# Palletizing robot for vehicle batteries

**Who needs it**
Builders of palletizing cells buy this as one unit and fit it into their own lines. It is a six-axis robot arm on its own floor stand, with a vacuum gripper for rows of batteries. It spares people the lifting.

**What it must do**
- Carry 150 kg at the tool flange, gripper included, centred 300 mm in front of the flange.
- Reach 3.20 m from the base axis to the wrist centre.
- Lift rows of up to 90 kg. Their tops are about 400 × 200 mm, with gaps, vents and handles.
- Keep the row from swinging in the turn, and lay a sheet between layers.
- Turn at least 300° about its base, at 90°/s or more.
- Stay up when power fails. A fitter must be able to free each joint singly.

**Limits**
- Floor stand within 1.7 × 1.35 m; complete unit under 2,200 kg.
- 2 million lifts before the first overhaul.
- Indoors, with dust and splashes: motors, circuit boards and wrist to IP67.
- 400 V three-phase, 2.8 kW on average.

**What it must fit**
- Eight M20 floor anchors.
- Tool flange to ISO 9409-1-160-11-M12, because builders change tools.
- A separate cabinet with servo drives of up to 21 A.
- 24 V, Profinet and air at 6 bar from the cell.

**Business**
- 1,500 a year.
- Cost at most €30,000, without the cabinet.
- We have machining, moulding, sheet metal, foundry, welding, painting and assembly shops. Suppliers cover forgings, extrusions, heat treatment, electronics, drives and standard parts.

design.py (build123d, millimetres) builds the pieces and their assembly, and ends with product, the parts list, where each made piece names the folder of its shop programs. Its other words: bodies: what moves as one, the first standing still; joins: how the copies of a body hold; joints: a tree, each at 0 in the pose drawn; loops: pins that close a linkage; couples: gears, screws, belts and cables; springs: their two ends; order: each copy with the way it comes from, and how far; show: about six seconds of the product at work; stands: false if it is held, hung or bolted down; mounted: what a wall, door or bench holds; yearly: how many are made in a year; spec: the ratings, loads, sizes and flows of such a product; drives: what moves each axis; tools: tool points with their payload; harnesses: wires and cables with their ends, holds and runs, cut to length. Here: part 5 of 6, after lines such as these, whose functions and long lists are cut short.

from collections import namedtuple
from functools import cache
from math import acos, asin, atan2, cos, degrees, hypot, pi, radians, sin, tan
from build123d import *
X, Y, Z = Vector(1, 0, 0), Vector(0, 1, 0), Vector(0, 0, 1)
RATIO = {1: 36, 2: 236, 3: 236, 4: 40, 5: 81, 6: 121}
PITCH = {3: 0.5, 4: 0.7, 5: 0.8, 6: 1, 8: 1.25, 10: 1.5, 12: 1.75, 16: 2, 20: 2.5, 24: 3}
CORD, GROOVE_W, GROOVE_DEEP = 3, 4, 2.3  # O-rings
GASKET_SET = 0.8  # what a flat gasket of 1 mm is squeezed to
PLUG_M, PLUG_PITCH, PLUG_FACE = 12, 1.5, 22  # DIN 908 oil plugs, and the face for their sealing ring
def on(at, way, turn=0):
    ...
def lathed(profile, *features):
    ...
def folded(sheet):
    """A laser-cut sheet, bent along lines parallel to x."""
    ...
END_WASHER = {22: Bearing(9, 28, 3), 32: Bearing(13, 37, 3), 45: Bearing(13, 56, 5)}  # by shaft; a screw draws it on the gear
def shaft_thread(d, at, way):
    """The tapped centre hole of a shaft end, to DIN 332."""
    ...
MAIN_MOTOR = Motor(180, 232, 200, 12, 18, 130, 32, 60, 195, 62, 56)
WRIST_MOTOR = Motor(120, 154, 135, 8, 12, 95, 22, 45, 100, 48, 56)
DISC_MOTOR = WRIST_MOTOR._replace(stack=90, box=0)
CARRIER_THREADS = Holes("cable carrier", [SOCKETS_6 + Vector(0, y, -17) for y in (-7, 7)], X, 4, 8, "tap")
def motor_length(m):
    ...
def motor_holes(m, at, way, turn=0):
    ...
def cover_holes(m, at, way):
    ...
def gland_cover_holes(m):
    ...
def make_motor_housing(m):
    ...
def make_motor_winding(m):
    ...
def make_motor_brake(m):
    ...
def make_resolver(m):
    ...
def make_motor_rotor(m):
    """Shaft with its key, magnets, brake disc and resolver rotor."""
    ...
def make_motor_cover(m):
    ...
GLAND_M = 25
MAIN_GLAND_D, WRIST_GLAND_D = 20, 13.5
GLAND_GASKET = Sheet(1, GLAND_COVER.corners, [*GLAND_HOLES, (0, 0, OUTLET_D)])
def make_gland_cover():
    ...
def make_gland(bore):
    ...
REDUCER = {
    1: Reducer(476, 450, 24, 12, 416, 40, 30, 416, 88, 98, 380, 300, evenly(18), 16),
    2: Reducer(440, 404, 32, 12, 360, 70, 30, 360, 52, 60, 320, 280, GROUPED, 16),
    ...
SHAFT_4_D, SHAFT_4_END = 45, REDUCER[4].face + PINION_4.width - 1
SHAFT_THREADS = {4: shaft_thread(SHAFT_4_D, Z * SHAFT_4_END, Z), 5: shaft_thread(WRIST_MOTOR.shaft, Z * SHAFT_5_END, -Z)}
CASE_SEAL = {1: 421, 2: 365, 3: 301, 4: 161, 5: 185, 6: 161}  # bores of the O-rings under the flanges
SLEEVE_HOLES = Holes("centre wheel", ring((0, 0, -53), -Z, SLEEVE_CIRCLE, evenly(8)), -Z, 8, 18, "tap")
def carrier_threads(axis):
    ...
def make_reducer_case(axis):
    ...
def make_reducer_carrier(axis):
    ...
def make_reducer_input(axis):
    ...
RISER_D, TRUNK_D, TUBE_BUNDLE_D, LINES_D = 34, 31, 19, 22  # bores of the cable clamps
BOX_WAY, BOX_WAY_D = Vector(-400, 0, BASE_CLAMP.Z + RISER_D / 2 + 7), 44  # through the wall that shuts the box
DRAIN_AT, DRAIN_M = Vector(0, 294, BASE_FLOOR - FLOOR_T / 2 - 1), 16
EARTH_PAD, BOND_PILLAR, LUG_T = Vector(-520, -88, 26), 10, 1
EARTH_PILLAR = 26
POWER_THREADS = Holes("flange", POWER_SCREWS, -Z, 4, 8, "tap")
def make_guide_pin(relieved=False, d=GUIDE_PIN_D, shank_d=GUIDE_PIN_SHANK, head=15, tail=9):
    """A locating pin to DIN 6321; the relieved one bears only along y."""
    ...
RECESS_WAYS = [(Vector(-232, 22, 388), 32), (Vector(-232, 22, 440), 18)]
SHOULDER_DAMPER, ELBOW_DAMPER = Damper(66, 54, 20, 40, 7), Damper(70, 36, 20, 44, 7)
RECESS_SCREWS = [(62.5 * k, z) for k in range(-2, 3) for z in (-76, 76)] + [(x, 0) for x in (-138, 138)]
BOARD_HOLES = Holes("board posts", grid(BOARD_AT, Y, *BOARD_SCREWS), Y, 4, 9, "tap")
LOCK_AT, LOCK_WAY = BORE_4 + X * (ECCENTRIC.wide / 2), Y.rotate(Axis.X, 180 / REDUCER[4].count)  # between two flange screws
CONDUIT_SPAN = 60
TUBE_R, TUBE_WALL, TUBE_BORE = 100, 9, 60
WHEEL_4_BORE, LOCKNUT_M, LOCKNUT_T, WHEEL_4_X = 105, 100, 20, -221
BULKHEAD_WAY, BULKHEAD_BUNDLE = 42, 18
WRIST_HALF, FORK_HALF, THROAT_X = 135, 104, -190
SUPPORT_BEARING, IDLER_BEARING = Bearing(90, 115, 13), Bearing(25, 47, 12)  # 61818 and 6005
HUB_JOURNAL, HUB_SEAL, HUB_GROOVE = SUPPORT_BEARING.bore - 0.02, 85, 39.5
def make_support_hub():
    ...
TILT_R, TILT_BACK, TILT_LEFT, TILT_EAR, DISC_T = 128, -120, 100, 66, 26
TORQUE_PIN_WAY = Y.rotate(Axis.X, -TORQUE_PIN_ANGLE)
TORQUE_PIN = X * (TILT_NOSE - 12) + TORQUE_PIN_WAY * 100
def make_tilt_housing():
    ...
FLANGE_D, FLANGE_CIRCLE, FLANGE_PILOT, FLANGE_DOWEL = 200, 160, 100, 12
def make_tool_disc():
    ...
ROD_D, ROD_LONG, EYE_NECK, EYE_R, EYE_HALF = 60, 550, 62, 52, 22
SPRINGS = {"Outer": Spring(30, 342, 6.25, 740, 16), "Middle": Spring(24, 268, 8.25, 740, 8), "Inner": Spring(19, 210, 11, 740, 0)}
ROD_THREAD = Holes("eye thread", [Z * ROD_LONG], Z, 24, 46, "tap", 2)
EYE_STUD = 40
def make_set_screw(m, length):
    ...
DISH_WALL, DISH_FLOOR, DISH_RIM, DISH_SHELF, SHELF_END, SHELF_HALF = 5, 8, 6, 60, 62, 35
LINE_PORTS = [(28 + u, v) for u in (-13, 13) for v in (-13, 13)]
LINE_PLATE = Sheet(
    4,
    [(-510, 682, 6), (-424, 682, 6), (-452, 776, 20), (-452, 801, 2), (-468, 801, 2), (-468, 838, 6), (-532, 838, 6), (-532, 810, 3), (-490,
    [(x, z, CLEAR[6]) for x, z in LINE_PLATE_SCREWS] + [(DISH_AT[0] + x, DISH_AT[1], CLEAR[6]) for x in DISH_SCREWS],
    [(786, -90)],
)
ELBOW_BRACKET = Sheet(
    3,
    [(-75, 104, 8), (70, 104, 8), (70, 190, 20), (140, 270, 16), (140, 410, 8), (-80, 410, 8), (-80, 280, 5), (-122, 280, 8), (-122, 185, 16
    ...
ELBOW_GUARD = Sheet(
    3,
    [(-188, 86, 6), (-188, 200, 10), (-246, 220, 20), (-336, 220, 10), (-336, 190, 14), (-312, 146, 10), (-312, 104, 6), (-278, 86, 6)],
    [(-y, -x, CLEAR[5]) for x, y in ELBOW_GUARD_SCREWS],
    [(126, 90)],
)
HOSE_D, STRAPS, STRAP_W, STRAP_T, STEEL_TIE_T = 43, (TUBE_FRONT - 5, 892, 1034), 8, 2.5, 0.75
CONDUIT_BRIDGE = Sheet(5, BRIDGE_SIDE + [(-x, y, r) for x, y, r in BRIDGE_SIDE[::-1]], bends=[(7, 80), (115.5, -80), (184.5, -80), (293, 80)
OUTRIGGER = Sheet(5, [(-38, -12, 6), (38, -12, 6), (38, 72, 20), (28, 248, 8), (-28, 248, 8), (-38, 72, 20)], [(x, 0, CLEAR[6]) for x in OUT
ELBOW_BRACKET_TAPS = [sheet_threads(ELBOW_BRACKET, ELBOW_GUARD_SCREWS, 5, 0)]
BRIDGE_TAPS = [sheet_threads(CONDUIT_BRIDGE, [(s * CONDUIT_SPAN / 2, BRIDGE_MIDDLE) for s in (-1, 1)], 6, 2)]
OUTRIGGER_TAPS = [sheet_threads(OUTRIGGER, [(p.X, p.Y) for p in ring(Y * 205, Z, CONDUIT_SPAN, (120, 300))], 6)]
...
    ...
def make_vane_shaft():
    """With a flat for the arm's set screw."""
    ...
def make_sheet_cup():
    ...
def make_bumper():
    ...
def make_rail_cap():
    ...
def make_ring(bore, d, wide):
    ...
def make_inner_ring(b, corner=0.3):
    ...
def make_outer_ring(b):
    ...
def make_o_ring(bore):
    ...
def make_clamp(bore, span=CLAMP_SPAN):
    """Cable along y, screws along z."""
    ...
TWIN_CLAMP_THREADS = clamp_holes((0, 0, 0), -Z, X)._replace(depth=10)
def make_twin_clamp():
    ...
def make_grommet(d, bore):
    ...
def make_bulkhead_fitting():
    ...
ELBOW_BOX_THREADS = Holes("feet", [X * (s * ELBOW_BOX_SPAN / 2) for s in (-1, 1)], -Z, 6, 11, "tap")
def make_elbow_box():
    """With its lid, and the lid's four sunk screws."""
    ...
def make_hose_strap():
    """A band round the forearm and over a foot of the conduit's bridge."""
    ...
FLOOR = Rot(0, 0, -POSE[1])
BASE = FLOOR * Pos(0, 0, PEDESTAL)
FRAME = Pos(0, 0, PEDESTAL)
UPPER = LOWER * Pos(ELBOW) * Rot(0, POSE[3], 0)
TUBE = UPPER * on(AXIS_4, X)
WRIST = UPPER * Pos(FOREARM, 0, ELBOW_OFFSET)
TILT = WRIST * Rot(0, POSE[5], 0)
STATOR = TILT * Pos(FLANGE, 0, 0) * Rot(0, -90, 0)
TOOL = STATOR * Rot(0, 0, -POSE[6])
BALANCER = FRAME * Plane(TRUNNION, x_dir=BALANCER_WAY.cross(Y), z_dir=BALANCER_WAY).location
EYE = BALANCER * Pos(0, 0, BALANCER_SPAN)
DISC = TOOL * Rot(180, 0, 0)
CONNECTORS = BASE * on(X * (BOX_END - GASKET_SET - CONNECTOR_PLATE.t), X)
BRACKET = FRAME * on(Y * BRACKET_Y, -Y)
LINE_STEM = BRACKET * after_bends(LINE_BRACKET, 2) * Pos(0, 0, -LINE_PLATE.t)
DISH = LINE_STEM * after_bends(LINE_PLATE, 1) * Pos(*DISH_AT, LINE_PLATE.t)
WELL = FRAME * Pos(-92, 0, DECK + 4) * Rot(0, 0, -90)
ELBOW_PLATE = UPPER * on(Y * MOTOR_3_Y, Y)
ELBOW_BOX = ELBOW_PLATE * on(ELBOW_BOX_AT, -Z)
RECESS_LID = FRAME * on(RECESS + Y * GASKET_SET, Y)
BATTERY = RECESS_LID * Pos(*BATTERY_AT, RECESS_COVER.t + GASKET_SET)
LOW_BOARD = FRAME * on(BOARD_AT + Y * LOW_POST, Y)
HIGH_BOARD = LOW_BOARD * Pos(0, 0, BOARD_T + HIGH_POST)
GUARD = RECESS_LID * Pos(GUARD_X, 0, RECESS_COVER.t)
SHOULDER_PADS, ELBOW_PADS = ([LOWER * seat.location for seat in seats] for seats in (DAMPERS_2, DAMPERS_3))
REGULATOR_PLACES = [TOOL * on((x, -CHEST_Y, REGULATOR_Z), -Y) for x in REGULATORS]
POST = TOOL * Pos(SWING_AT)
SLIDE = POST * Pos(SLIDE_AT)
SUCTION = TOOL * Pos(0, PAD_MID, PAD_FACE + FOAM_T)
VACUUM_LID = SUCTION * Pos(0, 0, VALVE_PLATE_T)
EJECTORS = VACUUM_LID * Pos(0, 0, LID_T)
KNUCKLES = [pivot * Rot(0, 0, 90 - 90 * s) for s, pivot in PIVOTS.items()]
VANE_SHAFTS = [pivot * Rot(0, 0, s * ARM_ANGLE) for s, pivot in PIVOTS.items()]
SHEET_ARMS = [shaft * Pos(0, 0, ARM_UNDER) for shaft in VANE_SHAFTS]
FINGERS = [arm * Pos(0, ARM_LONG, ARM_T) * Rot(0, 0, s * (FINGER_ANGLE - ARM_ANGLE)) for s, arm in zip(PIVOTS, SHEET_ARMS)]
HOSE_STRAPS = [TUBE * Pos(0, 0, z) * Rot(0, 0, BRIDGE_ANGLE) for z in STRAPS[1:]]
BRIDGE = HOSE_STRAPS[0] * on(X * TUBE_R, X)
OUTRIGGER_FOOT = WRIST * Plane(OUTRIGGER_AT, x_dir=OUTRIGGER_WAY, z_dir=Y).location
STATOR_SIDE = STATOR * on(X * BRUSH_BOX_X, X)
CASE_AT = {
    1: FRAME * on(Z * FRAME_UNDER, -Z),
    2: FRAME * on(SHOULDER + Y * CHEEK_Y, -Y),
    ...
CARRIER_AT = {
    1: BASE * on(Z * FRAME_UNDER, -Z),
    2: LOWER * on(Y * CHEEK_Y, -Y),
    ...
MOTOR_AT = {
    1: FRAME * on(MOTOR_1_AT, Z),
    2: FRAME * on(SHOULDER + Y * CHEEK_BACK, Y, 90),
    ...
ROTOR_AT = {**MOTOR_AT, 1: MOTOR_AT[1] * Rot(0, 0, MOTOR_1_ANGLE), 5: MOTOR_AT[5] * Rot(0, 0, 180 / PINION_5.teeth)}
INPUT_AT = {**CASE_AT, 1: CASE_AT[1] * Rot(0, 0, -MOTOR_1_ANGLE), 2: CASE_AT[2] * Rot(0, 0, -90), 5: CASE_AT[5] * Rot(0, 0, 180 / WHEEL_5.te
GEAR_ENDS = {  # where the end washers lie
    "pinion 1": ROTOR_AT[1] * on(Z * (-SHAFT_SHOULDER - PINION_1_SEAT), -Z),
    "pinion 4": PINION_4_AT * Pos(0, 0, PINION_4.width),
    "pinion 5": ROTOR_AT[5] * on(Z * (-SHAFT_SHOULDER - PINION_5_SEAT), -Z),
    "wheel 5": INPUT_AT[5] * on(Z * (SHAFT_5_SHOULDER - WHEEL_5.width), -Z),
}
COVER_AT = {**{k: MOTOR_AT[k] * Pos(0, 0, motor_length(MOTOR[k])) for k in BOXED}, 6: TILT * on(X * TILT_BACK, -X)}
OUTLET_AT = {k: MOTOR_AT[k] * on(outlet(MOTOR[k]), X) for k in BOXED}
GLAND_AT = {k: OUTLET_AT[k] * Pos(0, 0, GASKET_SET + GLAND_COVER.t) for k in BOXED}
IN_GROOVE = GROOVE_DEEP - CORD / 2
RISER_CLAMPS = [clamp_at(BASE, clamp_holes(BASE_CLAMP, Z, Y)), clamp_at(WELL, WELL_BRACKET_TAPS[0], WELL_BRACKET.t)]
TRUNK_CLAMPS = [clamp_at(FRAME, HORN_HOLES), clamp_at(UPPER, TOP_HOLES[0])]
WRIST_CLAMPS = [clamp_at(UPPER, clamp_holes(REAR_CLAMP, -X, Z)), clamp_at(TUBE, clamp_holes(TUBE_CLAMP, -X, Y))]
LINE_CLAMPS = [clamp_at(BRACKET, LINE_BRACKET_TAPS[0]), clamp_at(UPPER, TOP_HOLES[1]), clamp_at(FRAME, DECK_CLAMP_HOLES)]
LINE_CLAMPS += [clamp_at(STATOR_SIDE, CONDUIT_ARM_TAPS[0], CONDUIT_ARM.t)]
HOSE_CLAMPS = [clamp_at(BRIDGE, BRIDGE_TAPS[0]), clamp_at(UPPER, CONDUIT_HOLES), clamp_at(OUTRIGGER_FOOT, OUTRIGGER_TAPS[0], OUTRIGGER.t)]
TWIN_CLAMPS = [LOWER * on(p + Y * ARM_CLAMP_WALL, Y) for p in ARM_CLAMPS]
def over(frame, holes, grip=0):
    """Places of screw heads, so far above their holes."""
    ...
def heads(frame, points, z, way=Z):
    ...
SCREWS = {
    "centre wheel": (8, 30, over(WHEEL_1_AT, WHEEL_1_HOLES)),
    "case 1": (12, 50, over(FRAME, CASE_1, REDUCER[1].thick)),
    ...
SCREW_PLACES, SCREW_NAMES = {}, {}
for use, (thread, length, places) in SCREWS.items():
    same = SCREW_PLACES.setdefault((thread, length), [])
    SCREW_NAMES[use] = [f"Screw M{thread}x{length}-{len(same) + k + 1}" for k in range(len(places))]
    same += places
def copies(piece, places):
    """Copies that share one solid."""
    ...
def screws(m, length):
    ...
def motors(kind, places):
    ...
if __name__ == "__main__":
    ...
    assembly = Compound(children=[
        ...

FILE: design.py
        GEAR_ENDS["pinion 1"] * make_ring(*END_WASHER[MAIN_MOTOR.shaft]),  # End washer 1-1
        GEAR_ENDS["pinion 4"] * make_ring(*END_WASHER[SHAFT_4_D]),  # End washer 4-1
        *copies(make_ring(*END_WASHER[WRIST_MOTOR.shaft]), [GEAR_ENDS["pinion 5"], GEAR_ENDS["wheel 5"]]),  # End washer 5
        TILT * make_tilt_housing(),  # Tilt housing-1
        WRIST * on(Y * WRIST_HALF, -Y) * make_support_hub(),  # Support hub-1
        WRIST * on(Y * (WRIST_HALF - HUB_GROOVE - GROOVE_W / 2), -Y) * make_o_ring(HUB_SEAL),  # O-ring 85-1
        WRIST * on(Y * TILT_LEFT, -Y) * make_outer_ring(SUPPORT_BEARING),  # Support bearing outer-1
        WRIST * on(Y * TILT_LEFT, -Y) * make_inner_ring(SUPPORT_BEARING),  # Support bearing inner-1
        DISC * make_tool_disc(),  # Tool disc-1
        CASE_AT[1] * make_reducer_case(1),  # Reducer 1 case-1
        CARRIER_AT[1] * make_reducer_carrier(1),  # Reducer 1 carrier-1
        INPUT_AT[1] * make_reducer_input(1),  # Reducer 1 input-1
        CASE_AT[2] * make_reducer_case(2),  # Reducer 2 case-1
        CARRIER_AT[2] * make_reducer_carrier(2),  # Reducer 2 carrier-1
        INPUT_AT[2] * make_reducer_input(2),  # Reducer 2 input-1
        CASE_AT[3] * make_reducer_case(3),  # Reducer 3 case-1
        CARRIER_AT[3] * make_reducer_carrier(3),  # Reducer 3 carrier-1
        INPUT_AT[3] * make_reducer_input(3),  # Reducer 3 input-1
        CASE_AT[4] * make_reducer_case(4),  # Reducer 4 case-1
        CARRIER_AT[4] * make_reducer_carrier(4),  # Reducer 4 carrier-1
        INPUT_AT[4] * make_reducer_input(4),  # Reducer 4 input-1
        CASE_AT[5] * make_reducer_case(5),  # Reducer 5 case-1
        CARRIER_AT[5] * make_reducer_carrier(5),  # Reducer 5 carrier-1
        INPUT_AT[5] * make_reducer_input(5),  # Reducer 5 input-1
        CASE_AT[6] * make_reducer_case(6),  # Reducer 6 case-1
        CARRIER_AT[6] * make_reducer_carrier(6),  # Reducer 6 carrier-1
        INPUT_AT[6] * make_reducer_input(6),  # Reducer 6 input-1
        *copies(make_motor_housing(MAIN_MOTOR), motors(MAIN_MOTOR, MOTOR_AT)),  # Main motor housing
        *copies(make_motor_winding(MAIN_MOTOR), motors(MAIN_MOTOR, MOTOR_AT)),  # Main motor winding
        *copies(make_motor_brake(MAIN_MOTOR), motors(MAIN_MOTOR, MOTOR_AT)),  # Main motor brake
        *copies(make_resolver(MAIN_MOTOR), motors(MAIN_MOTOR, MOTOR_AT)),  # Main motor resolver
        *copies(make_motor_rotor(MAIN_MOTOR), motors(MAIN_MOTOR, ROTOR_AT)),  # Main motor rotor
        *copies(make_motor_housing(WRIST_MOTOR), motors(WRIST_MOTOR, MOTOR_AT)),  # Wrist motor housing
        *copies(make_motor_winding(WRIST_MOTOR), motors(WRIST_MOTOR, MOTOR_AT)),  # Wrist motor winding
        *copies(make_motor_brake(WRIST_MOTOR), motors(WRIST_MOTOR, MOTOR_AT)),  # Wrist motor brake
        *copies(make_resolver(WRIST_MOTOR), motors(WRIST_MOTOR, MOTOR_AT)),  # Wrist motor resolver
        *copies(make_motor_rotor(WRIST_MOTOR), motors(WRIST_MOTOR, ROTOR_AT)),  # Wrist motor rotor
        *copies(make_motor_housing(DISC_MOTOR), motors(DISC_MOTOR, MOTOR_AT)),  # Disc motor housing
        *copies(make_motor_winding(DISC_MOTOR), motors(DISC_MOTOR, MOTOR_AT)),  # Disc motor winding
        *copies(make_motor_brake(DISC_MOTOR), motors(DISC_MOTOR, MOTOR_AT)),  # Disc motor brake
        *copies(make_resolver(DISC_MOTOR), motors(DISC_MOTOR, MOTOR_AT)),  # Disc motor resolver
        *copies(make_motor_rotor(DISC_MOTOR), motors(DISC_MOTOR, ROTOR_AT)),  # Disc motor rotor
        *copies(make_motor_cover(MAIN_MOTOR), [COVER_AT[k] for k in (1, 2, 3)]),  # Main motor cover
        *copies(make_motor_cover(WRIST_MOTOR), [COVER_AT[k] for k in (4, 5, 6)]),  # Wrist motor cover
        *copies(make_o_ring(161), [COVER_AT[k] * Pos(0, 0, -IN_GROOVE) for k in (1, 2, 3)] + [CASE_AT[k] * Pos(0, 0, IN_GROOVE) for k in (4, 6)]),  # O-ring 161
        *copies(make_o_ring(136), [MOTOR_AT[k] * Pos(0, 0, IN_GROOVE) for k in (1, 2, 3)]),  # O-ring 136
        *copies(make_o_ring(101), [at[k] * Pos(0, 0, s * IN_GROOVE) for at, s in ((COVER_AT, -1), (MOTOR_AT, 1)) for k in (4, 5, 6)]),  # O-ring 101
        CASE_AT[2] * Pos(0, 0, IN_GROOVE) * make_o_ring(CASE_SEAL[2]),  # O-ring 365-1
        CASE_AT[3] * Pos(0, 0, IN_GROOVE) * make_o_ring(CASE_SEAL[3]),  # O-ring 301-1
        CASE_AT[1] * Pos(0, 0, IN_GROOVE) * make_o_ring(CASE_SEAL[1]),  # O-ring 421-1
        CASE_AT[5] * Pos(0, 0, REDUCER[5].thick - IN_GROOVE) * make_o_ring(CASE_SEAL[5]),  # O-ring 185-1
        *copies(folded(GLAND_GASKET), OUTLET_AT.values()),  # Gland gasket
        *copies(make_gland_cover(), [p * Pos(0, 0, GASKET_SET) for p in OUTLET_AT.values()]),  # Gland cover
        *copies(make_gland(MAIN_GLAND_D), [GLAND_AT[k] for k in (1, 2, 3)]),  # Main gland
        *copies(make_gland(WRIST_GLAND_D), [GLAND_AT[k] for k in (4, 5)]),  # Wrist gland
        *copies(make_board_post(LOW_POST), over(FRAME, BOARD_HOLES)),  # Low post
        LOW_BOARD * make_board("Measurement"),  # Measurement board-1
        *copies(make_board_post(HIGH_POST), over(FRAME, BOARD_HOLES, LOW_POST + BOARD_T)),  # High post
        HIGH_BOARD * make_board("Brake release"),  # Brake release board-1
        RECESS_LID * Pos(0, 0, -RECESS_GASKET.t) * folded(RECESS_GASKET),  # Recess gasket-1
        RECESS_LID * make_recess_cover(),  # Recess cover-1
        *copies(make_button_boot(), heads(RECESS_LID, RECESS_COVER.holes[len(RECESS_SCREWS) :], RECESS_COVER.t)),  # Button boot
        GUARD * make_bar(BUTTON_GUARD, GUARD_HOLES),  # Button guard-1

        BATTERY * Pos(0, 0, -BATTERY_GASKET.t) * folded(BATTERY_GASKET),  # Battery gasket-1
        BATTERY * folded(BATTERY_LID),  # Battery lid-1
        BATTERY * make_battery(),  # Battery-1
        FRAME * on(RECESS_WAYS[0][0], -Y) * make_grommet(RECESS_WAYS[0][1], 22),  # Large grommet-1
        FRAME * on(RECESS_WAYS[1][0], -Y) * make_grommet(RECESS_WAYS[1][1], 11),  # Small grommet-1
        *copies(make_clamp(RISER_D), RISER_CLAMPS),  # Riser clamp
        *copies(make_clamp(TRUNK_D), TRUNK_CLAMPS),  # Trunk clamp
        *copies(make_clamp(TUBE_BUNDLE_D), WRIST_CLAMPS),  # Wrist clamp
        *copies(make_clamp(LINES_D), LINE_CLAMPS),  # Line clamp
        *copies(make_twin_clamp(), TWIN_CLAMPS),  # Twin clamp
        WELL * make_well_bracket(),  # Well bracket-1
        BRACKET * make_line_bracket(),  # Line bracket-1
        LINE_STEM * folded(LINE_PLATE),  # Line plate-1
        DISH * make_line_dish(),  # Line dish-1
        *copies(make_bulkhead_fitting(), heads(DISH, LINE_PORTS[:2], DISH_SHELF)),  # Line socket
        *copies(make_bulkhead_fitting(), heads(DISH, LINE_PORTS[2:], DISH_SHELF)),  # Air fitting
        ELBOW_PLATE * make_plate(ELBOW_BRACKET, ELBOW_BRACKET_TAPS),  # Elbow bracket-1
        ELBOW_PLATE * on((0, 0, 0), -Z, 90) * folded(ELBOW_GUARD),  # Elbow guard-1
        ELBOW_BOX * make_elbow_box(),  # Fieldbus box-1
        TUBE * Pos(0, 0, STRAPS[0] - STRAP_W / 2) * make_ring(2 * TUBE_R, 2 * (TUBE_R + STRAP_T), STRAP_W),  # Forearm band-1
        *copies(make_hose_strap(), HOSE_STRAPS),  # Hose strap
        BRIDGE * make_plate(CONDUIT_BRIDGE, BRIDGE_TAPS),  # Conduit bridge-1
        TILT * Plane(TORQUE_PIN, z_dir=TORQUE_PIN_WAY).location * make_torque_pin(),  # Torque pin-1
        STATOR * make_joint_stator(),  # Rotary joint stator-1
        OUTRIGGER_FOOT * make_plate(OUTRIGGER, OUTRIGGER_TAPS),  # Conduit outrigger-1
        STATOR_SIDE * make_plate(CONDUIT_ARM, CONDUIT_ARM_TAPS),  # Conduit arm-1
        TOOL * make_joint_rotor(),  # Rotary joint rotor-1
        TOOL * make_adapter(),  # Adapter-1
        TOOL * Pos(0, -FLANGE_CIRCLE / 2, 0) * Rot(0, 0, 90) * make_guide_pin(True, FLANGE_DOWEL, ADAPTER_HOLES[1].d, 10, 6),  # Tool dowel-1
        TOOL * Pos(0, 0, CHEST_TOP) * make_plate(TOP_PLATE, TOP_PLATE_TAPS),  # Top plate-1
        *copies(make_clamp(HOSE_D, CONDUIT_SPAN), HOSE_CLAMPS),  # Hose clamp
        TOOL * on(Y * (WALL_T - CHEST_Y), -Y) * make_plate(FRONT_WALL, FRONT_WALL_TAPS),  # Front wall-1
        TOOL * on(Y * CHEST_BACK, -Y) * make_plate(BACK_WALL, BACK_WALL_TAPS),  # Back wall-1
        *copies(make_plate(END_WALL, END_WALL_TAPS), [TOOL * on(X * x, X) for x in (-CHEST_X, CHEST_X - WALL_T)]),  # End wall
        TOOL * Pos(0, WALL_T - CHEST_Y, REGULATOR_Z) * make_manifold(),  # Manifold-1
        *copies(make_regulator(), REGULATOR_PLACES),  # Regulator
        *copies(make_gauge(), REGULATOR_PLACES),  # Gauge
        TOOL * on(SWITCHES_AT, -Y) * make_switch_bank(),  # Vacuum switch bank-1
        TOOL * Pos(0, 0, RAIL_TOP) * make_plate(DECK_PLATE, DECK_TAPS),  # Deck plate-1
        TOOL * Pos(ISLAND_AT) * make_valve_island(),  # Valve island-1
        TOOL * Pos(SENSOR_AT) * make_sensor(),  # Part sensor-1
        *copies(make_rail(RAIL_Y + RAIL / 2, SIDE_RAIL_HOLES + SIDE_RAIL_SEATS), [TOOL * Pos(s * RAIL_X, PAD_MID, RAIL_Z) * Rot(0, 0, 90) * Rot(90 + 90 * s, 0, 0) for s in (-1, 1)]),  # Side rail
        *copies(make_rail(RAIL_X - RAIL / 2, CROSS_RAIL_HOLES + CROSS_RAIL_SEATS), [TOOL * Pos(0, y, RAIL_Z) for y in (RAIL_FRONT, RAIL_REAR)]),  # Cross rail
        *copies(make_rail_cap(), [TOOL * on((RAIL_X, PAD_MID + s * (RAIL_Y + RAIL / 2), RAIL_Z), Y * s) for s in (-1, 1)]),  # Rail cap
        TOOL * Pos(0, RAIL_FRONT, RAIL_Z) * make_bumper(),  # Bumper-1
        *copies(make_ring(BUMPER_D, BUMPER_D + 3, 6), [TOOL * on((x, RAIL_FRONT, RAIL_Z), X) for x in BUMPER_TIES]),  # Bumper tie
        *copies(lathed(SPACER), heads(TOOL, SPACERS, LID_TOP)),  # Spacer
        VACUUM_LID * make_vacuum_lid(),  # Vacuum lid-1
        EJECTORS * make_ejector_bar(),  # Ejector-1
        SUCTION * make_valve_plate(),  # Suction plate-1
        SUCTION * on(Y * -PAD_Y, -Y) * folded(FRONT_STRIP),  # Front strip-1
        *copies(make_flow_valve(), heads(SUCTION, SUCTION_HOLES, VALVE_PLATE_T)),  # Flow valve
        TOOL * on((WALL_WAY[0], -CHEST_Y, WALL_WAY[1]), -Y) * make_grommet(WALL_WAY[2], 23),  # Wall grommet-1
        SUCTION * Pos(0, 0, -FOAM_T) * folded(FOAM_PAD),  # Foam pad-1
        TOOL * Pos(*SENSOR_HEAD_AT, CHEST_BOTTOM) * make_sensor_head(),  # Sensor head-1
        *copies(make_knuckle(), KNUCKLES),  # Knuckle
        *copies(make_vane_body(), KNUCKLES),  # Arm actuator body
        *copies(make_vane_shaft(), VANE_SHAFTS),  # Arm actuator shaft
        *copies(make_plate(SHEET_ARM, SHEET_ARM_HOLES), SHEET_ARMS),  # Sheet arm
        *copies(make_set_screw(6, 25), [arm * on((0, -VANE_SHAFT / 2 - 24, ARM_T / 2), -Y) for arm in SHEET_ARMS]),  # Arm set screw
        *copies(make_plate(SHEET_FINGER, SHEET_FINGER_HOLES), FINGERS),  # Sheet finger
        *copies(make_sheet_cup(), [finger * Pos(0, FINGER_LONG) for finger in FINGERS]),  # Sheet cup
        POST * make_swing_body(),  # Swing unit body-1
        POST * make_swing_lever(),  # Swing unit lever-1
        POST * make_bar(POST_BAR, POST_HOLES),  # Paddle post-1
        POST * on((0, 0, 0), -Y) * make_plate(BACK_STOP, BACK_STOP_FACE + BACK_STOP_HOLES),  # Back stop-1
        SLIDE * make_slide_body(),  # Slide body-1
        SLIDE * make_slide_table(),  # Slide table-1
        SLIDE * make_paddle(),  # Paddle-1
        *screws(4, 8),  # Screw M4x8
        *screws(4, 10),  # Screw M4x10
        *screws(4, 12),  # Screw M4x12
        *screws(4, 16),  # Screw M4x16
        *screws(4, 30),  # Screw M4x30
        *screws(5, 8),  # Screw M5x8
        *screws(5, 12),  # Screw M5x12
        *screws(5, 20),  # Screw M5x20
        *screws(6, 8),  # Screw M6x8
        *screws(6, 10),  # Screw M6x10
        *screws(6, 12),  # Screw M6x12
        *screws(6, 16),  # Screw M6x16
        *screws(6, 20),  # Screw M6x20
        *screws(6, 25),  # Screw M6x25
        *screws(6, 30),  # Screw M6x30
        *screws(6, 40),  # Screw M6x40
        *screws(6, 45),  # Screw M6x45
        *screws(6, 50),  # Screw M6x50
        *screws(6, 60),  # Screw M6x60
        *screws(6, 65),  # Screw M6x65
        *screws(6, 70),  # Screw M6x70
        *screws(6, 80),  # Screw M6x80
        *screws(8, 16),  # Screw M8x16
        *screws(8, 20),  # Screw M8x20
        *screws(8, 25),  # Screw M8x25
        *screws(8, 30),  # Screw M8x30
        *screws(8, 45),  # Screw M8x45
        *screws(8, 50),  # Screw M8x50
        *screws(10, 25),  # Screw M10x25
        *screws(10, 35),  # Screw M10x35
        *screws(10, 40),  # Screw M10x40
        *screws(10, 55),  # Screw M10x55
        *screws(10, 80),  # Screw M10x80
        *screws(10, 100),  # Screw M10x100
        *screws(12, 25),  # Screw M12x25
        *screws(12, 35),  # Screw M12x35
        *screws(12, 40),  # Screw M12x40
        *screws(12, 45),  # Screw M12x45
        *screws(12, 50),  # Screw M12x50
        *screws(12, 60),  # Screw M12x60
        *screws(16, 50),  # Screw M16x50
        *screws(16, 65),  # Screw M16x65
    ])


# ---------------------------------------------------------------- pieces

WHITE, GREEN, BLACK, GREY, ZINC = "#e9e9e7 paint", "#3d7a57 paint", "black paint", "#6c7078 paint", "zinc steel"
IRON, STEEL, SHEET = "ductile iron", "mild steel S235", "steel DC01"
ALUMINIUM, CAST_ALUMINIUM, TOUGH_STEEL = "aluminium 6061-T6", "aluminium A356", "alloy steel 42CrMo4"
MADE = [
    (STEEL, GREEN, "Pedestal plate, Long beam, Cross beam, Deck rail, Beam cap"),
    ("structural steel S355", GREEN, "Shoe"),
    (IRON, WHITE, "Base, Frame, Lower arm, Arm housing, Arm tube, Extender, Wrist housing, Tilt housing, Balancer housing, Bearing block"),
    (IRON, "blackened steel", "Piston"),
    (CAST_ALUMINIUM, WHITE, "Gear cover, Oval cover, Cable cover"),
    ("aluminium A380", BLACK, "Main motor cover, Wrist motor cover"),
    (TOUGH_STEEL, "steel", "Centre wheel, Pinion 1, Wheel 4, Pinion 4, Pinion 5, Idler 5, Wheel 5, Tool disc"),
    (TOUGH_STEEL, "chrome", "Balancer rod"),
    (TOUGH_STEEL, WHITE, "Rod eye, Pin sleeve, Stop pin"),
    (TOUGH_STEEL, "blackened steel", "Balancer pin, Idler pin"),
    ("steel C45", "blackened steel", "Support hub, Cable tube"),
    ("steel C45", WHITE, "Guide sleeve"),
    ("spring steel", "blackened steel", "Outer spring, Middle spring, Inner spring"),
    (STEEL, WHITE, "Well bracket, Recess cover"),
    ("structural steel S355", WHITE, "End plate"),
    (STEEL, GREY, "Line bracket"),
    (SHEET, WHITE, "Base cover, Connector plate, Service cap, Battery lid, Line plate"),
    (SHEET, "#38363c paint", "Side cover"),
    ("stainless steel 304", "stainless steel", "Heat shield, Elbow bracket"),
    ("aluminium 5052-H32", BLACK, "Gland cover"),
    (ALUMINIUM, "#2f8a55 paint", "Paddle"),
    ("rubber NBR", "black rubber", "Gland gasket, Recess gasket, Battery gasket"),
    ("FR4", "green plastic", "Measurement board, Brake release board"),
    (ALUMINIUM, "aluminium", "Adapter, Suction plate"),
    ("aluminium 6063-T6", "aluminium", "Side rail, Cross rail"),
    (ALUMINIUM, BLACK, "Top plate, Front wall, Back wall, End wall, Deck plate, Vacuum lid, Spacer"),
    (ALUMINIUM, "#55763f paint", "Knuckle, Sheet arm, Sheet finger, Paddle post"),
    ("foam", "#8d8a8e foam", "Foam pad"),
    ("steel C45", "blackened steel", "Eccentric ring"),
    ("aluminium 5052-H32", "aluminium", "Bulkhead"),
    (ALUMINIUM, BLACK, "Button guard"),
    ("rubber NBR", "black rubber", "Base gasket, Connector gasket, Bulkhead gasket"),
    (STEEL, GREEN, "Beam strap"),
    ("stainless steel 304", "stainless steel", "Cable carrier"),
    ("aluminium 5052-H32", "aluminium", "Front strip"),
    (ALUMINIUM, "aluminium", "Back stop"),
    (STEEL, BLACK, "Conduit bridge, Conduit outrigger, Conduit arm"),
    (CAST_ALUMINIUM, WHITE, "Line dish"),
    ("stainless steel 304", "stainless steel", "Elbow guard"),
]
PIECES = {
    name: {"folder": name.lower().replace(" ", "_"), "material": material, "finish": finish}
    for material, finish, names in MADE
    for name in names.split(", ")
}


def tapped(*sets):
    return [
        {"male": False, "d": h.d, "pitch": h.pitch or PITCH[h.d], "from": list(Vector(p)), "to": list(Vector(p) - h.way * h.depth)}
        for h in sets
        for p in h.points
    ]


def thread_on_z(d, pitch, start, end, male=True):
    return [{"male": male, "d": d, "pitch": pitch, "from": [0, 0, start], "to": [0, 0, end]}]


def buy(name, what, finish=None, grams=None, threads=None, material=None):
    facts = {"bought": what, "finish": finish, "grams": grams, "threads": threads, "material": material}
    PIECES[name] = {word: value for word, value in facts.items() if value}


PIECES["Balancer rod"]["threads"] = tapped(ROD_THREAD)
PIECES["Rod eye"]["threads"] = thread_on_z(ROD_THREAD.d, ROD_THREAD.pitch, -EYE_NECK - 5, -EYE_NECK - EYE_STUD)
# Axis: rated and peak N m of the reducer, and the grams of its case, carrier and input
REDUCER_RATINGS = {
    1: (3140, 7840, 33000, 53000, 4000),
    2: (7000, 17500, 26000, 58000, 1000),
    3: (4900, 12250, 17000, 39000, 900),
    4: (410, 1030, 4400, 5400, 300),
    5: (1225, 3060, 5700, 7800, 400),
    6: (600, 1500, 4400, 5400, 300),
}
# Tilting moment in N m that the main bearings must be rated for, and twice that in an emergency stop.
# At full reach with 150 kg, gravity puts 16,700 on axis 1's.
TILTING = {1: 24500, 2: 15000, 3: 11000, 4: 1500, 5: 3400, 6: 2000}
for k, (rated, peak, case, carrier, shaft) in REDUCER_RATINGS.items():
    what = f"{'hollow ' * (k == 1)}two-stage cycloidal reducer {RATIO[k]}:1, {rated} N m rated, {peak} N m peak, with seal and main bearings for {TILTING[k]} N m"
    flange = tapped(motor_holes(WRIST_MOTOR, (0, 0, -REDUCER[k].deep), -Z)) if k in (4, 6) else None
    buy(f"Reducer {k} case", what, WHITE if k in (2, 3, 6) else "steel", case, flange, "steel")
    buy(f"Reducer {k} carrier", what, "steel", carrier, None if k == 5 else tapped(carrier_threads(k)), "steel")
    buy(f"Reducer {k} input", what, "steel", shaft, tapped(SLEEVE_HOLES) if k == 1 else tapped(SHAFT_THREADS[5]) if k == 5 else None, "steel")
for size, m, rating, grams in (
    ("Main", MAIN_MOTOR, "8 kW, 36 N m at stall, 100 N m peak, 21 A, 3600 rpm", (9300, 12200, 3000, 200, 6500)),
    ("Wrist", WRIST_MOTOR, "3 kW, 10.5 N m at stall, 30 N m peak, 7 A, 4100 rpm", (3200, 3600, 1000, 150, 1700)),
    ("Disc", DISC_MOTOR, "2 kW, 6.5 N m at stall, 19 N m peak, 4.5 A, 4100 rpm", (2400, 3000, 1000, 150, 1500)),
):
    what = f"AC servo motor 400 V {rating} at most, with 24 V spring brake and resolver"
    threads = tapped(cover_holes(m, (0, 0, motor_length(m)), Z), gland_cover_holes(m)) if m.box else tapped(CARRIER_THREADS)
    buy(f"{size} motor housing", what, BLACK, grams[0], threads, "aluminium")
    for name, finish, mass in zip(("winding", "brake", "resolver", "rotor"), ("copper", "steel", "copper", "steel"), grams[1:]):
        buy(f"{size} motor {name}", what, finish, mass, material=finish)
    PIECES[f"{size} motor rotor"]["threads"] = tapped(shaft_thread(m.shaft, Z * -m.reach, -Z))
for name, what, grams in (
    ("Front", "taper roller bearing 32928, 140 x 190 x 32", 2500),
    ("Rear", "taper roller bearing 32922, 110 x 150 x 25", 1240),
    ("Support", "sealed ball bearing 61818-2RS C3, 90 x 115 x 13", 280),
    ("Idler", "deep groove ball bearing 6005, 25 x 47 x 12", 80),
    ("Eye", "sealed spherical roller bearing 22208, 40 x 80 x 23", 520),
    ("Trunnion", "sealed needle roller bearing with inner ring, 50 x 72 x 30", 400),
):
    for ring_name in ("inner", "outer"):
        buy(f"{name} bearing {ring_name}", what, "steel", grams / 2, material="bearing steel 100Cr6")
for name, size in (("Cable tube", "110 x 130 x 12"), ("Front", "160 x 190 x 15"), ("Rear", "95 x 120 x 12"), ("Rod", "60 x 70 x 7")):
    buy(f"{name} seal", f"lip seal {size}", "black rubber", material="rubber NBR")
for bore in (85, 101, 110, 136, 161, 185, 261, 301, 365, 421):
    buy(f"O-ring {bore}", f"ORING {bore}x{CORD}", material="rubber NBR")
for thread, length in SCREW_PLACES:
    buy(f"Screw M{thread}x{length}", f"ISO4762 M{thread}x{length}", ZINC)
buy("Foundation bolt", "ISO4017 M24x80", ZINC)
buy("Foundation washer", "ISO7089 M24", ZINC)
buy("Dowel sleeve", "slotted spring dowel sleeve 20 x 24 for M16", "blackened steel", 19, material="spring steel")
buy("Block washer", "hardened washer EN 14399-6, 17 x 30 x 4", ZINC, 15, material="steel")
buy("Guide pin", "locating pin DIN 6321 B, 20 x 15, round", "steel", 43, material="steel")
buy("Diamond pin", "locating pin DIN 6321 C, 20 x 15, relieved", "steel", 34, material="steel")
buy("Tool dowel", "locating pin DIN 6321 C, 12 x 10, relieved", "steel", 7, material="steel")
buy("Stop pin screw", "ISO4026 M10x30")
buy("Ring lock screw", "ISO4026 M6x20")
buy("Tube key", "parallel key DIN 6885 A 28 x 16 x 90", "steel", 295)
buy("Preload shim", "ground spacer ring 111 x 123 x 2, in steps of 0.02", "steel", 35, material="steel")
buy("Locknut", "self-locking shaft nut KMK 20, M100 x 2", "steel", 700, thread_on_z(LOCKNUT_M, 2, 0, LOCKNUT_T, False))
buy("Guide bush", "PTFE-lined plain bush 60 x 65 x 40", "bronze", 150, material="bronze")
for k, d in ((1, MAIN_MOTOR.shaft), (4, SHAFT_4_D), (5, WRIST_MOTOR.shaft)):
    buy(f"End washer {k}", "hardened washer {} x {} x {}".format(*END_WASHER[d]), "steel", material="steel")
buy("Idler shim", "spacer ring 25 x 31 x 3", "steel", 6)
buy("Idler washer", "washer DIN 9021 10.5 x 30 x 2.5", ZINC, 12)
buy("Oil plug", "oil plug DIN 908 M12 x 1.5 with seal", ZINC, 11, thread_on_z(PLUG_M, PLUG_PITCH, 0, -9))
buy("Drain plug", "magnetic oil plug DIN 908 M16 x 1.5 with seal", ZINC, 20, thread_on_z(DRAIN_M, PLUG_PITCH, 0, -9))
buy("Oil coupling", "oil filling quick coupling M12 x 1.5 with cap", "chrome", 180, thread_on_z(PLUG_M, PLUG_PITCH, 0, -9))
for name, pad in (("Shoulder", SHOULDER_DAMPER), ("Elbow", ELBOW_DAMPER)):
    buy(f"{name} damper", "stop pad {} x {} x {}, polyurethane 95 Shore A on a steel sole".format(*pad), WHITE, 190, material="rubber")
buy("Wrist damper", "stop buffer 24 x 15 with M6 stud", "black rubber", 15, thread_on_z(6, 1, 0, -8), "rubber NR")
buy("Power socket", "modular heavy-duty bulkhead socket 24 B, IP67 with its flange seal, 500 V, 12 contacts of 40 A, 20 of 16 A and 6 screen clamps", GREY, 320, tapped(POWER_THREADS), "aluminium")
buy("Signal socket", "M23 panel socket, IP67 with its O-ring, 12 contacts", "chrome", 60, thread_on_z(20, 1.5, 0, -12))
buy("Socket nut", "locknut M20 x 1.5", "chrome", 6, thread_on_z(20, 1.5, 0, 4, False))
for name, stub, pillar, grams in (("Earth", 18, EARTH_PILLAR, 26), ("Bonding", 9, BOND_PILLAR, 12)):
    ends = thread_on_z(6, PITCH[6], 0, -stub) + thread_on_z(6, PITCH[6], pillar, pillar + 9)
    buy(f"{name} stud", f"earth stud M6 with hexagon pillar {pillar}, toothed face and sealing ring", "brass", grams, ends)
buy("Earth nut", "ISO4032 M6", ZINC)
buy("Main gland", "cable gland M25 x 1.5, IP68, for 14 to 20", "black plastic", 25, thread_on_z(GLAND_M, 1.5, 0, -6))
buy("Wrist gland", "split cable gland M25 x 1.5, IP68, for 9 to 14", "black plastic", 25, thread_on_z(GLAND_M, 1.5, 0, -6))
for name, high in (("Low post", LOW_POST), ("High post", HIGH_POST)):
    buy(name, f"hexagon spacer M4 x {high}, male and female", "brass", high / 3, thread_on_z(4, 0.7, 0, -7) + thread_on_z(4, 0.7, high, high - 8, False))
buy("Button boot", "sealing boot for a push button, 10 hole", "black rubber", 1, material="silicone")
buy("Battery", "primary lithium battery pack 3.6 V 5 Ah with fuse and lead", "blue plastic", 45)
buy("Base grommet", f"sealing grommet {BOX_WAY_D} x {RISER_D}, IP67", "black rubber", 22, material="rubber NBR")
buy("Bulkhead grommet", f"split sealing grommet {BULKHEAD_WAY} x {BULKHEAD_BUNDLE} with a slit way for each of six cables, IP67", "black rubber", 36, material="rubber NBR")
buy("Large grommet", "sealing grommet 32 x 22, IP67", "black rubber", 14, material="rubber NBR")
buy("Small grommet", "sealing grommet 18 x 11, IP67", "black rubber", 6, material="rubber NBR")
for name, size in (("Riser", RISER_D), ("Trunk", TRUNK_D), ("Wrist", TUBE_BUNDLE_D), ("Line", LINES_D)):
    buy(f"{name} clamp", f"split metal cable clamp {size}", "aluminium", 110)
buy("Hose clamp", f"split conduit clamp {HOSE_D}, with a sleeve in which the conduit can turn", BLACK, 170, material="aluminium")
buy("Twin clamp", f"split metal cable clamp {TRUNK_D} and {LINES_D}", "aluminium", 220, tapped(TWIN_CLAMP_THREADS))
buy("Line socket", "M12 bulkhead coupler", "chrome", 25, thread_on_z(16, 1, 0, -12))
buy("Air fitting", "push-in bulkhead fitting 10", "chrome", 30, thread_on_z(16, 1, 0, -12))
buy("Fieldbus box", "fieldbus switch 24 V 2 W, IP67, M12 sockets for bus and supply, each in and out", "aluminium", 450, tapped(ELBOW_BOX_THREADS))
buy("Forearm band", "cable tie 8 x 700", "black plastic", 12)
buy("Hose strap", "ball-lock stainless cable tie 8 x 750, coated black", BLACK, 25, material="stainless steel 304")
PIECES["Hose strap"]["flexible"] = True
rotary_joint = "through-bore rotary joint, bore 200, IP65: two air ways for 10 bar, slip rings for 24 V 4 A and for Profinet"
buy("Rotary joint stator", rotary_joint, "aluminium", 1500, tapped(STATOR_THREADS))
buy("Rotary joint rotor", rotary_joint, "aluminium", 1400, tapped(ROTOR_SCREWS))
buy("Torque pin", "hardened stop pin 10 x 27 with M8 stud", "blackened steel", 20, thread_on_z(8, PITCH[8], 0, -10), "steel")
buy("Bumper tie", "cable tie 6 x 300", "black plastic", 3)
buy("Bumper", "foam bumper sleeve 84 for a 50 profile", "#ff7a38 foam", 60, material="foam")
buy("Rail cap", "end cap for profile 50 x 50, with a barbed pin", "dark grey plastic", 10)
buy("Regulator", "miniature pressure regulator, 8 bar, with plug-in stem and one fixing screw", "black plastic", 45)
buy("Gauge", "pressure gauge 23, 10 bar, on a push-in stem 6", "white plastic", 25)
buy("Manifold", "air manifold, 11 plug-in stations with seals, their outlets on one multiple coupling", "aluminium", 700)
buy("Vacuum switch bank", "vacuum switch bank 24 V 2 W, six displays", "light grey plastic", 380)
buy("Valve island", "fieldbus valve island 24 V 10 W, eight double valve slices, each valve with its own supply, and inputs", "aluminium", 1700)
buy("Ejector", "bar of six vacuum ejectors, 6 bar, 60 l/min and -75 kPa each, with port seals, non-return flaps, blow-off and silencers", "black plastic", 620)
buy("Flow valve", "ball valve insert M10 x 1 for area grippers, shuts when its cell is uncovered", "aluminium", 4, thread_on_z(10, 1, 0, -10))
buy("Wall grommet", "grommet 30 x 23", "black rubber", 8, material="rubber NBR")
buy("Part sensor", "fibre-optic photoelectric sensor 24 V 1 W with M12 plug", "yellow plastic", 70)
buy("Sensor head", "diffuse fibre-optic tip M6 x 0.75, range 300", "chrome", 8, thread_on_z(6, 0.75, 0, -22))
buy("Slide body", "guided pneumatic cylinder, bore 16, stroke 75, 120 N at 6 bar", BLACK, 610, material="aluminium")
buy("Slide table", PIECES["Slide body"]["bought"], "aluminium", 360, tapped(TABLE_HOLES))
swing_unit = "pneumatic power clamp cylinder with toggle, bore 40, 90 degrees, 15 N m at 6 bar as it swings; it locks past centre and then holds 200 N m"
buy("Swing unit body", swing_unit, "aluminium", 1400, tapped(SWING_THREADS))
buy("Swing unit lever", swing_unit, "aluminium", 420, tapped(LEVER_THREADS))
vane = "pneumatic double-vane rotary actuator 40, 90 degrees, 3 N m at 6 bar, with ball bearings and end stops"
buy("Arm actuator body", vane, "aluminium", 170, tapped(VANE_THREADS))
buy("Arm actuator shaft", vane, "steel", 60)
buy("Arm set screw", "ISO4026 M6x25")
buy("Sheet cup", "bellows suction cup 40 on an M12 x 1 stem with its own ejector, for hose 4", "#55763f rubber", 30, thread_on_z(12, 1, 0, CUP_TOP), "rubber NBR")

# ---------------------------------------------------------------- order of assembly, and what moves as one

# Bought pins, sleeves, keys, bushes and lip seals that are pressed in come oversize, and are drawn at their nominal sizes
BODIES, JOINS = {"base": []}, []
UP = Location()


def spot(frame, *at):
    return [round(v, 3) for v in (frame * Pos(*at)).position]


def heading(frame, way):
    return [round(v, 6) for v in ((frame * Pos(way)).position - frame.position).normalized()]


def numbered(name, count, first=1):
    return [f"{name}-{k}" for k in range(first, first + count)]


def put(body, names, frame, way, travel=120, join=None):
    """A step. body: the one that these copies move with, or one for each; join: (to which copy, how)."""
    names = [names] if isinstance(names, str) else names
    for name, owner in zip(names, body if isinstance(body, tuple) else [body] * len(names)):
        if owner:
            BODIES.setdefault(owner, []).append(name)
        if join:
            JOINS.append([name, *join])
    return {"put": names, "from": heading(frame, way), "travel": travel}


def by_path(step, frame, *moves):
    """The same step by several straight moves, from its place outward."""
    return {"put": step["put"], "path": [list(Vector(heading(frame, move)) * move.length) for move in moves]}


def tied(step):
    return {"put": step["put"], "in_place": "tied"}


def fasten(body, use, room=400):
    _, length, places = SCREWS[use]
    return put(body, SCREW_NAMES[use], places[0], Z, length + room)


def in_pairs(step):
    """A ring of fasteners, two neighbours at a time."""
    return [{**step, "put": step["put"][k : k + 2]} for k in range(0, len(step["put"]), 2)]


def aside(name, steps, frame, way, travel):
    """Built on the bench, then fitted as one."""
    return [{"group": name, "steps": steps}, put(None, "@" + name, frame, way, travel)]


def bearing(name, number, inner, outer, frame, way, travel=120):
    """inner, outer: the body of each ring, and the copy that it is pressed to."""
    rings = [f"{name} bearing {side}-{number}" for side in ("inner", "outer")]
    JOINS.extend([one, seat, "press"] for one, (_, seat) in zip(rings, (inner, outer)) if seat)
    return put((inner[0], outer[0]), rings, frame, way, travel)


# Axis: the bodies of the reducer's case, carrier and input; the motor rides with the case
GEARING = {
    1: ("frame", "base", "centre wheel"),
    2: ("frame", "lower arm", "rotor 2"),
    3: ("arm housing", "lower arm", "rotor 3"),
    4: ("arm housing", "pinion 4", "rotor 4"),
    5: ("forearm", "tilt", "wheel 5"),
    6: ("tilt", "tool", "rotor 6"),
}


def reducer(k):
    """The unit with the O-ring of its flange."""
    seal = f"O-ring {CASE_SEAL[k]}-{({4: 4, 6: 5}).get(k, 1)}"
    parts = [f"Reducer {k} {part}-1" for part in ("case", "carrier", "input")]
    return [put(GEARING[k], parts, CASE_AT[k], Z), put(GEARING[k][0], seal, CASE_AT[k], Z if k == 5 else -Z)]


def of_motor(k, part):
    return f"Main motor {part}-{k}" if k < 4 else f"Wrist motor {part}-{k - 3}" if k < 6 or part == "cover" else f"Disc motor {part}-1"


def motor(k):
    body = GEARING[k][0]
    parts = [of_motor(k, part) for part in ("housing", "winding", "brake", "resolver", "rotor")]
    steps = [put((body,) * 4 + (f"rotor {k}",), parts, MOTOR_AT[k], Z), put(body, f"O-ring {136 if k < 4 else 101}-{k}", MOTOR_AT[k], -Z)]
    if k in (1, 5):
        steps.append(put(f"rotor {k}", f"Pinion {k}-1", MOTOR_AT[k], -Z, join=(parts[-1], "press")))
        steps += [put(f"rotor {k}", f"End washer {k}-1", MOTOR_AT[k], -Z), fasten(f"rotor {k}", f"pinion {k}")]
    return [*aside(f"motor {k}", steps, MOTOR_AT[k], Z, 750), fasten(body, f"motor {k}")]


def regulator(k):
    steps = [put("tool", f"Regulator-{k}", TOOL, -Y), put("tool", f"Gauge-{k}", TOOL, Z, 40, (f"Regulator-{k}", "press"))]
    return aside(f"regulator {k}", steps, TOOL, -Y, 120)


def sheet_arm(k):
    arm = f"sheet arm {k}"
    steps = [
        put("tool", f"Knuckle-{k}", TOOL, Z),
        put(("tool", arm), [f"Arm actuator body-{k}", f"Arm actuator shaft-{k}"], TOOL, Z),
        fasten("tool", f"actuator {k}"),
        put(arm, f"Sheet arm-{k}", TOOL, -Z),
        put(arm, f"Arm set screw-{k}", SHEET_ARMS[k - 1], -Y),
        put(arm, f"Sheet finger-{k}", TOOL, Z),
        fasten(arm, f"finger {k}"),
        put(arm, f"Sheet cup-{k}", TOOL, -Z),
    ]
    return aside(arm, steps, TOOL, -Z, 440)


def gland(k):
    body, place = GEARING[k][0], OUTLET_AT[k]
    steps = [put(body, f"Gland gasket-{k}", place, Z, 20), put(body, f"Gland cover-{k}", place, Z, 20), fasten(body, f"outlet {k}")]
    return steps + [put(body, f"Main gland-{k}" if k < 4 else f"Wrist gland-{k - 3}", place, Z, 20)]


def motor_with_gland(k):
    steps = motor(k)
    steps[0]["steps"] += gland(k)
    return steps


def close_motor(k):
    body, seal = GEARING[k][0], f"O-ring 161-{k}" if k < 4 else f"O-ring 101-{k - 3}"
    moves = (Z * 20, X * 200) if k == 4 else (Z * 450,)
    return [*(by_path(put(body, name, UP, Z), COVER_AT[k], *moves) for name in (seal, of_motor(k, "cover"))), fasten(body, f"cover {k}")]


def clamp(body, kind, k, places):
    return [put(body, f"{kind} clamp-{k}", places[k - 1], Z, 160), fasten(body, f"{kind.lower()} clamp {k}")]


PEDESTAL_STEPS = [  # MAG fillet welds
    put("base", numbered("Long beam", 2), UP, Z),
    put("base", numbered("Cross beam", 3), UP, Z, 260, ("Long beam-1", "weld")),
    *(put("base", f"Beam cap-{k}", FLOOR, X, join=(f"Long beam-{k}", "weld")) for k in (1, 2)),
    *(put("base", [f"Shoe-{k}", f"Shoe-{k + 2}"], UP, -Z, join=(f"Long beam-{k}", "weld")) for k in (1, 2)),
    put("base", "Pedestal plate-1", UP, Z, join=("Long beam-1", "weld")),
    *(put("base", f"Deck rail-{k}", UP, Z, join=(f"Long beam-{k}", "weld")) for k in (1, 2)),
    *(put("base", f"Beam strap-{k}", FLOOR, way, join=(f"Long beam-{k}", "weld")) for k, way in ((1, -Y), (2, Y))),
    put("base", ["Guide pin-1", "Diamond pin-1"], UP, Z, join=("Pedestal plate-1", "press")),
]
JOINS += [[name, "Long beam-2", "weld"] for name in ["Pedestal plate-1", *numbered("Cross beam", 3)]]
SWING_STEPS = [
    put("frame", "Frame-1", UP, Z),
    *aside("reducer 1", [*reducer(1), put("centre wheel", "Centre wheel-1", UP, Z), fasten("centre wheel", "centre wheel")], UP, -Z, 200),
    fasten("frame", "case 1"),
    put("frame", "Stop pin-1", UP, -Z, 260),
    put("frame", "Stop pin screw-1", UP, X, 260),
    *aside("base", [put("base", "Base-1", UP, Z), put("base", "O-ring 261-1", UP, Z), put("base", "Drain plug-1", BASE, Y)], UP, -Z, 200),
    fasten("base", "carrier 1"),
    put("base", "O-ring 110-1", UP, -Z),
    put("base", "Cable tube-1", UP, -Z, 360),
    fasten("base", "cable tube"),
    put("frame", "Cable tube seal-1", UP, Z, 750, ("Frame-1", "press")),
]
CONNECTOR_STEPS = [
    put("base", "Connector plate-1", CONNECTORS, Z),
    put("base", "Power socket-1", CONNECTORS, -Z),
    fasten("base", "power socket"),
    put("base", "Signal socket-1", CONNECTORS, -Z),
    put("base", "Socket nut-1", CONNECTORS, Z),
    put("base", "Earth stud-1", CONNECTORS, Z),
    put("base", "Earth nut-1", CONNECTORS, -Z),
    put("base", "Connector gasket-1", CONNECTORS, Z),
]
BOX_LID_STEPS = [put("base", name, UP, way) for name, way in (("Base cover-1", Z), ("Bonding stud-6", -Z), ("Earth nut-2", Z), ("Earth nut-9", -Z))]
LOWER_ARM_STEPS = [put("lower arm", "Lower arm-1", UP, Z)]
for name, pads in (("Shoulder", SHOULDER_PADS), ("Elbow", ELBOW_PADS)):
    for k, place in enumerate(pads, 1):
        LOWER_ARM_STEPS += [put("lower arm", f"{name} damper-{k}", place, Z), fasten("lower arm", f"{name.lower()} damper {k}")]
ROD_STEPS = [put("balancer rod", "Balancer rod-1", BALANCER, Z), put("balancer rod", "Piston-1", BALANCER, -Z), fasten("balancer rod", "piston")]
EYE_STEPS = [put("balancer rod", "Rod eye-1", EYE, Z), bearing("Eye", 1, ("lower arm", "Balancer pin-1"), ("balancer rod", "Rod eye-1"), EYE, -Y)]
JOINS.append(["Rod eye-1", "Balancer rod-1", "glue"])  # thread locker
BALANCER_STEPS = [  # closed under a press, which holds the piston through the service hole until the eye is pinned
    put("balancer", "Balancer housing-1", BALANCER, Z),
    put("balancer", "Guide sleeve-1", BALANCER, Z, 230),
    fasten("balancer", "guide sleeve"),
    put("balancer", "Guide bush-1", BALANCER, -Z, 450, ("Guide sleeve-1", "press")),
    put("balancer", "Guide bush-2", BALANCER, Z, join=("Guide sleeve-1", "press")),
    put("balancer", "Rod seal-1", BALANCER, Z, join=("Guide sleeve-1", "press")),
    put("balancer", [f"{name} spring-1" for name in SPRINGS], BALANCER, -Z, 600),
    *aside("piston and rod", ROD_STEPS, BALANCER, -Z, 720),
    put("balancer", "End plate-1", BALANCER, -Z),
    fasten("balancer", "end plate"),
    *aside("rod eye", EYE_STEPS, BALANCER, Z, 120),
]
for k, way in ((1, -Y), (2, Y)):  # the load never turns on the inner rings, so they slide on
    block_steps = [put("frame", f"Bearing block-{k}", UP, Z), bearing("Trunnion", k, ("balancer", None), ("frame", f"Bearing block-{k}"), UP, -way)]
    BALANCER_STEPS += aside(f"bearing block {k}", block_steps, UP, way, 120)
TUBE_SHAFT_STEPS = [
    put("forearm", "Arm tube-1", TUBE, Z),
    put("arm housing", "Front seal-1", TUBE, -Z, 600, ("Arm housing-1", "press")),
    bearing("Front", 1, ("forearm", "Arm tube-1"), ("arm housing", "Arm housing-1"), TUBE, -Z, 600),
]
DRIVE_4_STEPS = [
    *reducer(4),
    put("pinion 4", "Pinion 4-1", TUBE, -Z, join=("Reducer 4 carrier-1", "press")),
    put("pinion 4", "End washer 4-1", TUBE, -Z),
    fasten("pinion 4", "pinion 4"),
    put("arm housing", "Eccentric ring-1", UPPER, X),
    *motor(4),
]
UPPER_ARM_STEPS = [
    put("arm housing", "Arm housing-1", UP, Z),
    *aside("tube", TUBE_SHAFT_STEPS, TUBE, Z, 620),
    bearing("Rear", 1, ("forearm", "Arm tube-1"), ("arm housing", "Arm housing-1"), TUBE, -Z, 200),
    put("forearm", "Preload shim-1", TUBE, -Z, 180),
    by_path(put("forearm", "Tube key-1", TUBE, X, join=("Arm tube-1", "press")), TUBE, X * 12, Z * -180),
    *aside("drive 4", DRIVE_4_STEPS, UPPER, -X, 420),
    put("forearm", "Wheel 4-1", TUBE, -Z, 180, ("Arm tube-1", "press")),  # warmed
    put("forearm", "Locknut-1", TUBE, -Z),
    fasten("arm housing", "case 4"),  # once the ring has set the mesh at the tightest place of a whole turn
    put("arm housing", "Ring lock screw-1", UPPER, LOCK_WAY),
    *aside("gear cover", [put("arm housing", "Gear cover-1", UP, Z), put("arm housing", "Rear seal-1", TUBE, Z, join=("Gear cover-1", "press"))], TUBE, -Z, 120),
    fasten("arm housing", "gear cover"),  # on flange sealant
    put("arm housing", numbered("Oil plug", 2, 6), TUBE, -Z),
    *gland(4),
    *aside("reducer 3", reducer(3), UP, -Y, 200),
    fasten("arm housing", "case 3"),
    put("arm housing", numbered("Oil plug", 2, 4), UP, Y, 380),
    *motor_with_gland(3),
]
IDLER_STEPS = [
    put("idler 5", "Idler 5-1", UP, Z),
    bearing("Idler", 2, ("forearm", "Idler pin-1"), ("idler 5", "Idler 5-1"), UP, Y),
    put("forearm", "Idler shim-1", UP, -Y),
    bearing("Idler", 1, ("forearm", "Idler pin-1"), ("idler 5", "Idler 5-1"), UP, -Y),
    put("forearm", "Idler pin-1", UP, Y),
]
TILT_STEPS = [put("tilt", "Tilt housing-1", UP, Z), bearing("Support", 1, ("forearm", None), ("tilt", "Tilt housing-1"), UP, Y)]
WRIST_STEPS = [
    put("forearm", "Wrist housing-1", UP, Z),
    put("forearm", numbered("Wrist damper", 2), WRIST, X, 380),
    *aside("tilt housing", TILT_STEPS, WRIST, X, 330),
    *aside("reducer 5", reducer(5), CASE_AT[5], -Z, 500),
    fasten("forearm", "case 5"),
    fasten("tilt", "carrier 5"),  # on flange sealant
    *aside("support hub", [put("forearm", "Support hub-1", UP, Y), put("forearm", "O-ring 85-1", UP, -Y)], UP, Y, 120),  # on flange sealant
    fasten("forearm", "support hub"),
    *motor_with_gland(5),
    put("wheel 5", "Wheel 5-1", UP, -Y, join=("Reducer 5 input-1", "press")),
    put("wheel 5", "End washer 5-2", UP, -Y),
    fasten("wheel 5", "wheel 5"),
    *aside("idler", IDLER_STEPS, UP, -Y, 120),
    put("forearm", "Idler washer-1", UP, -Y),
    fasten("forearm", "idler pin"),
    put("forearm", "Oval cover-1", UP, -Y),  # on flange sealant
    fasten("forearm", "oval cover"),
    put("forearm", numbered("Oil plug", 2, 8), UP, -Y),
    *aside("drive 6", [*reducer(6), *motor(6)], TILT, X, 260),
    fasten("tilt", "case 6"),
    put("tool", "Tool disc-1", TILT, X),
    fasten("tool", "carrier 6"),
]
CHEST_STEPS = [
    put("tool", "Top plate-1", TOOL, Z),
    put("tool", ["Front wall-1", "Back wall-1"], TOOL, -Z),
    put("tool", numbered("End wall", 2), TOOL, -Z, 220),
    fasten("tool", "top plate"),
    put("tool", "Manifold-1", TOOL, -Z, 220),
    fasten("tool", "manifold", 150),
    *(step for k in range(1, len(REGULATORS) + 1) for step in regulator(k)),
    fasten("tool", "regulators"),
    put("tool", "Vacuum switch bank-1", TOOL, -Y),
    fasten("tool", "switch bank"),
    put("tool", "Wall grommet-1", TOOL, -Y, join=("Front wall-1", "press")),
    put(("tool", "tilt"), ["Rotary joint rotor-1", "Rotary joint stator-1"], TOOL, Z),
    fasten("tool", "rotary joint"),
    put("tilt", "Conduit arm-1", STATOR, X),
    fasten("tilt", "conduit arm"),
    *clamp("tilt", "Line", 4, LINE_CLAMPS),
]
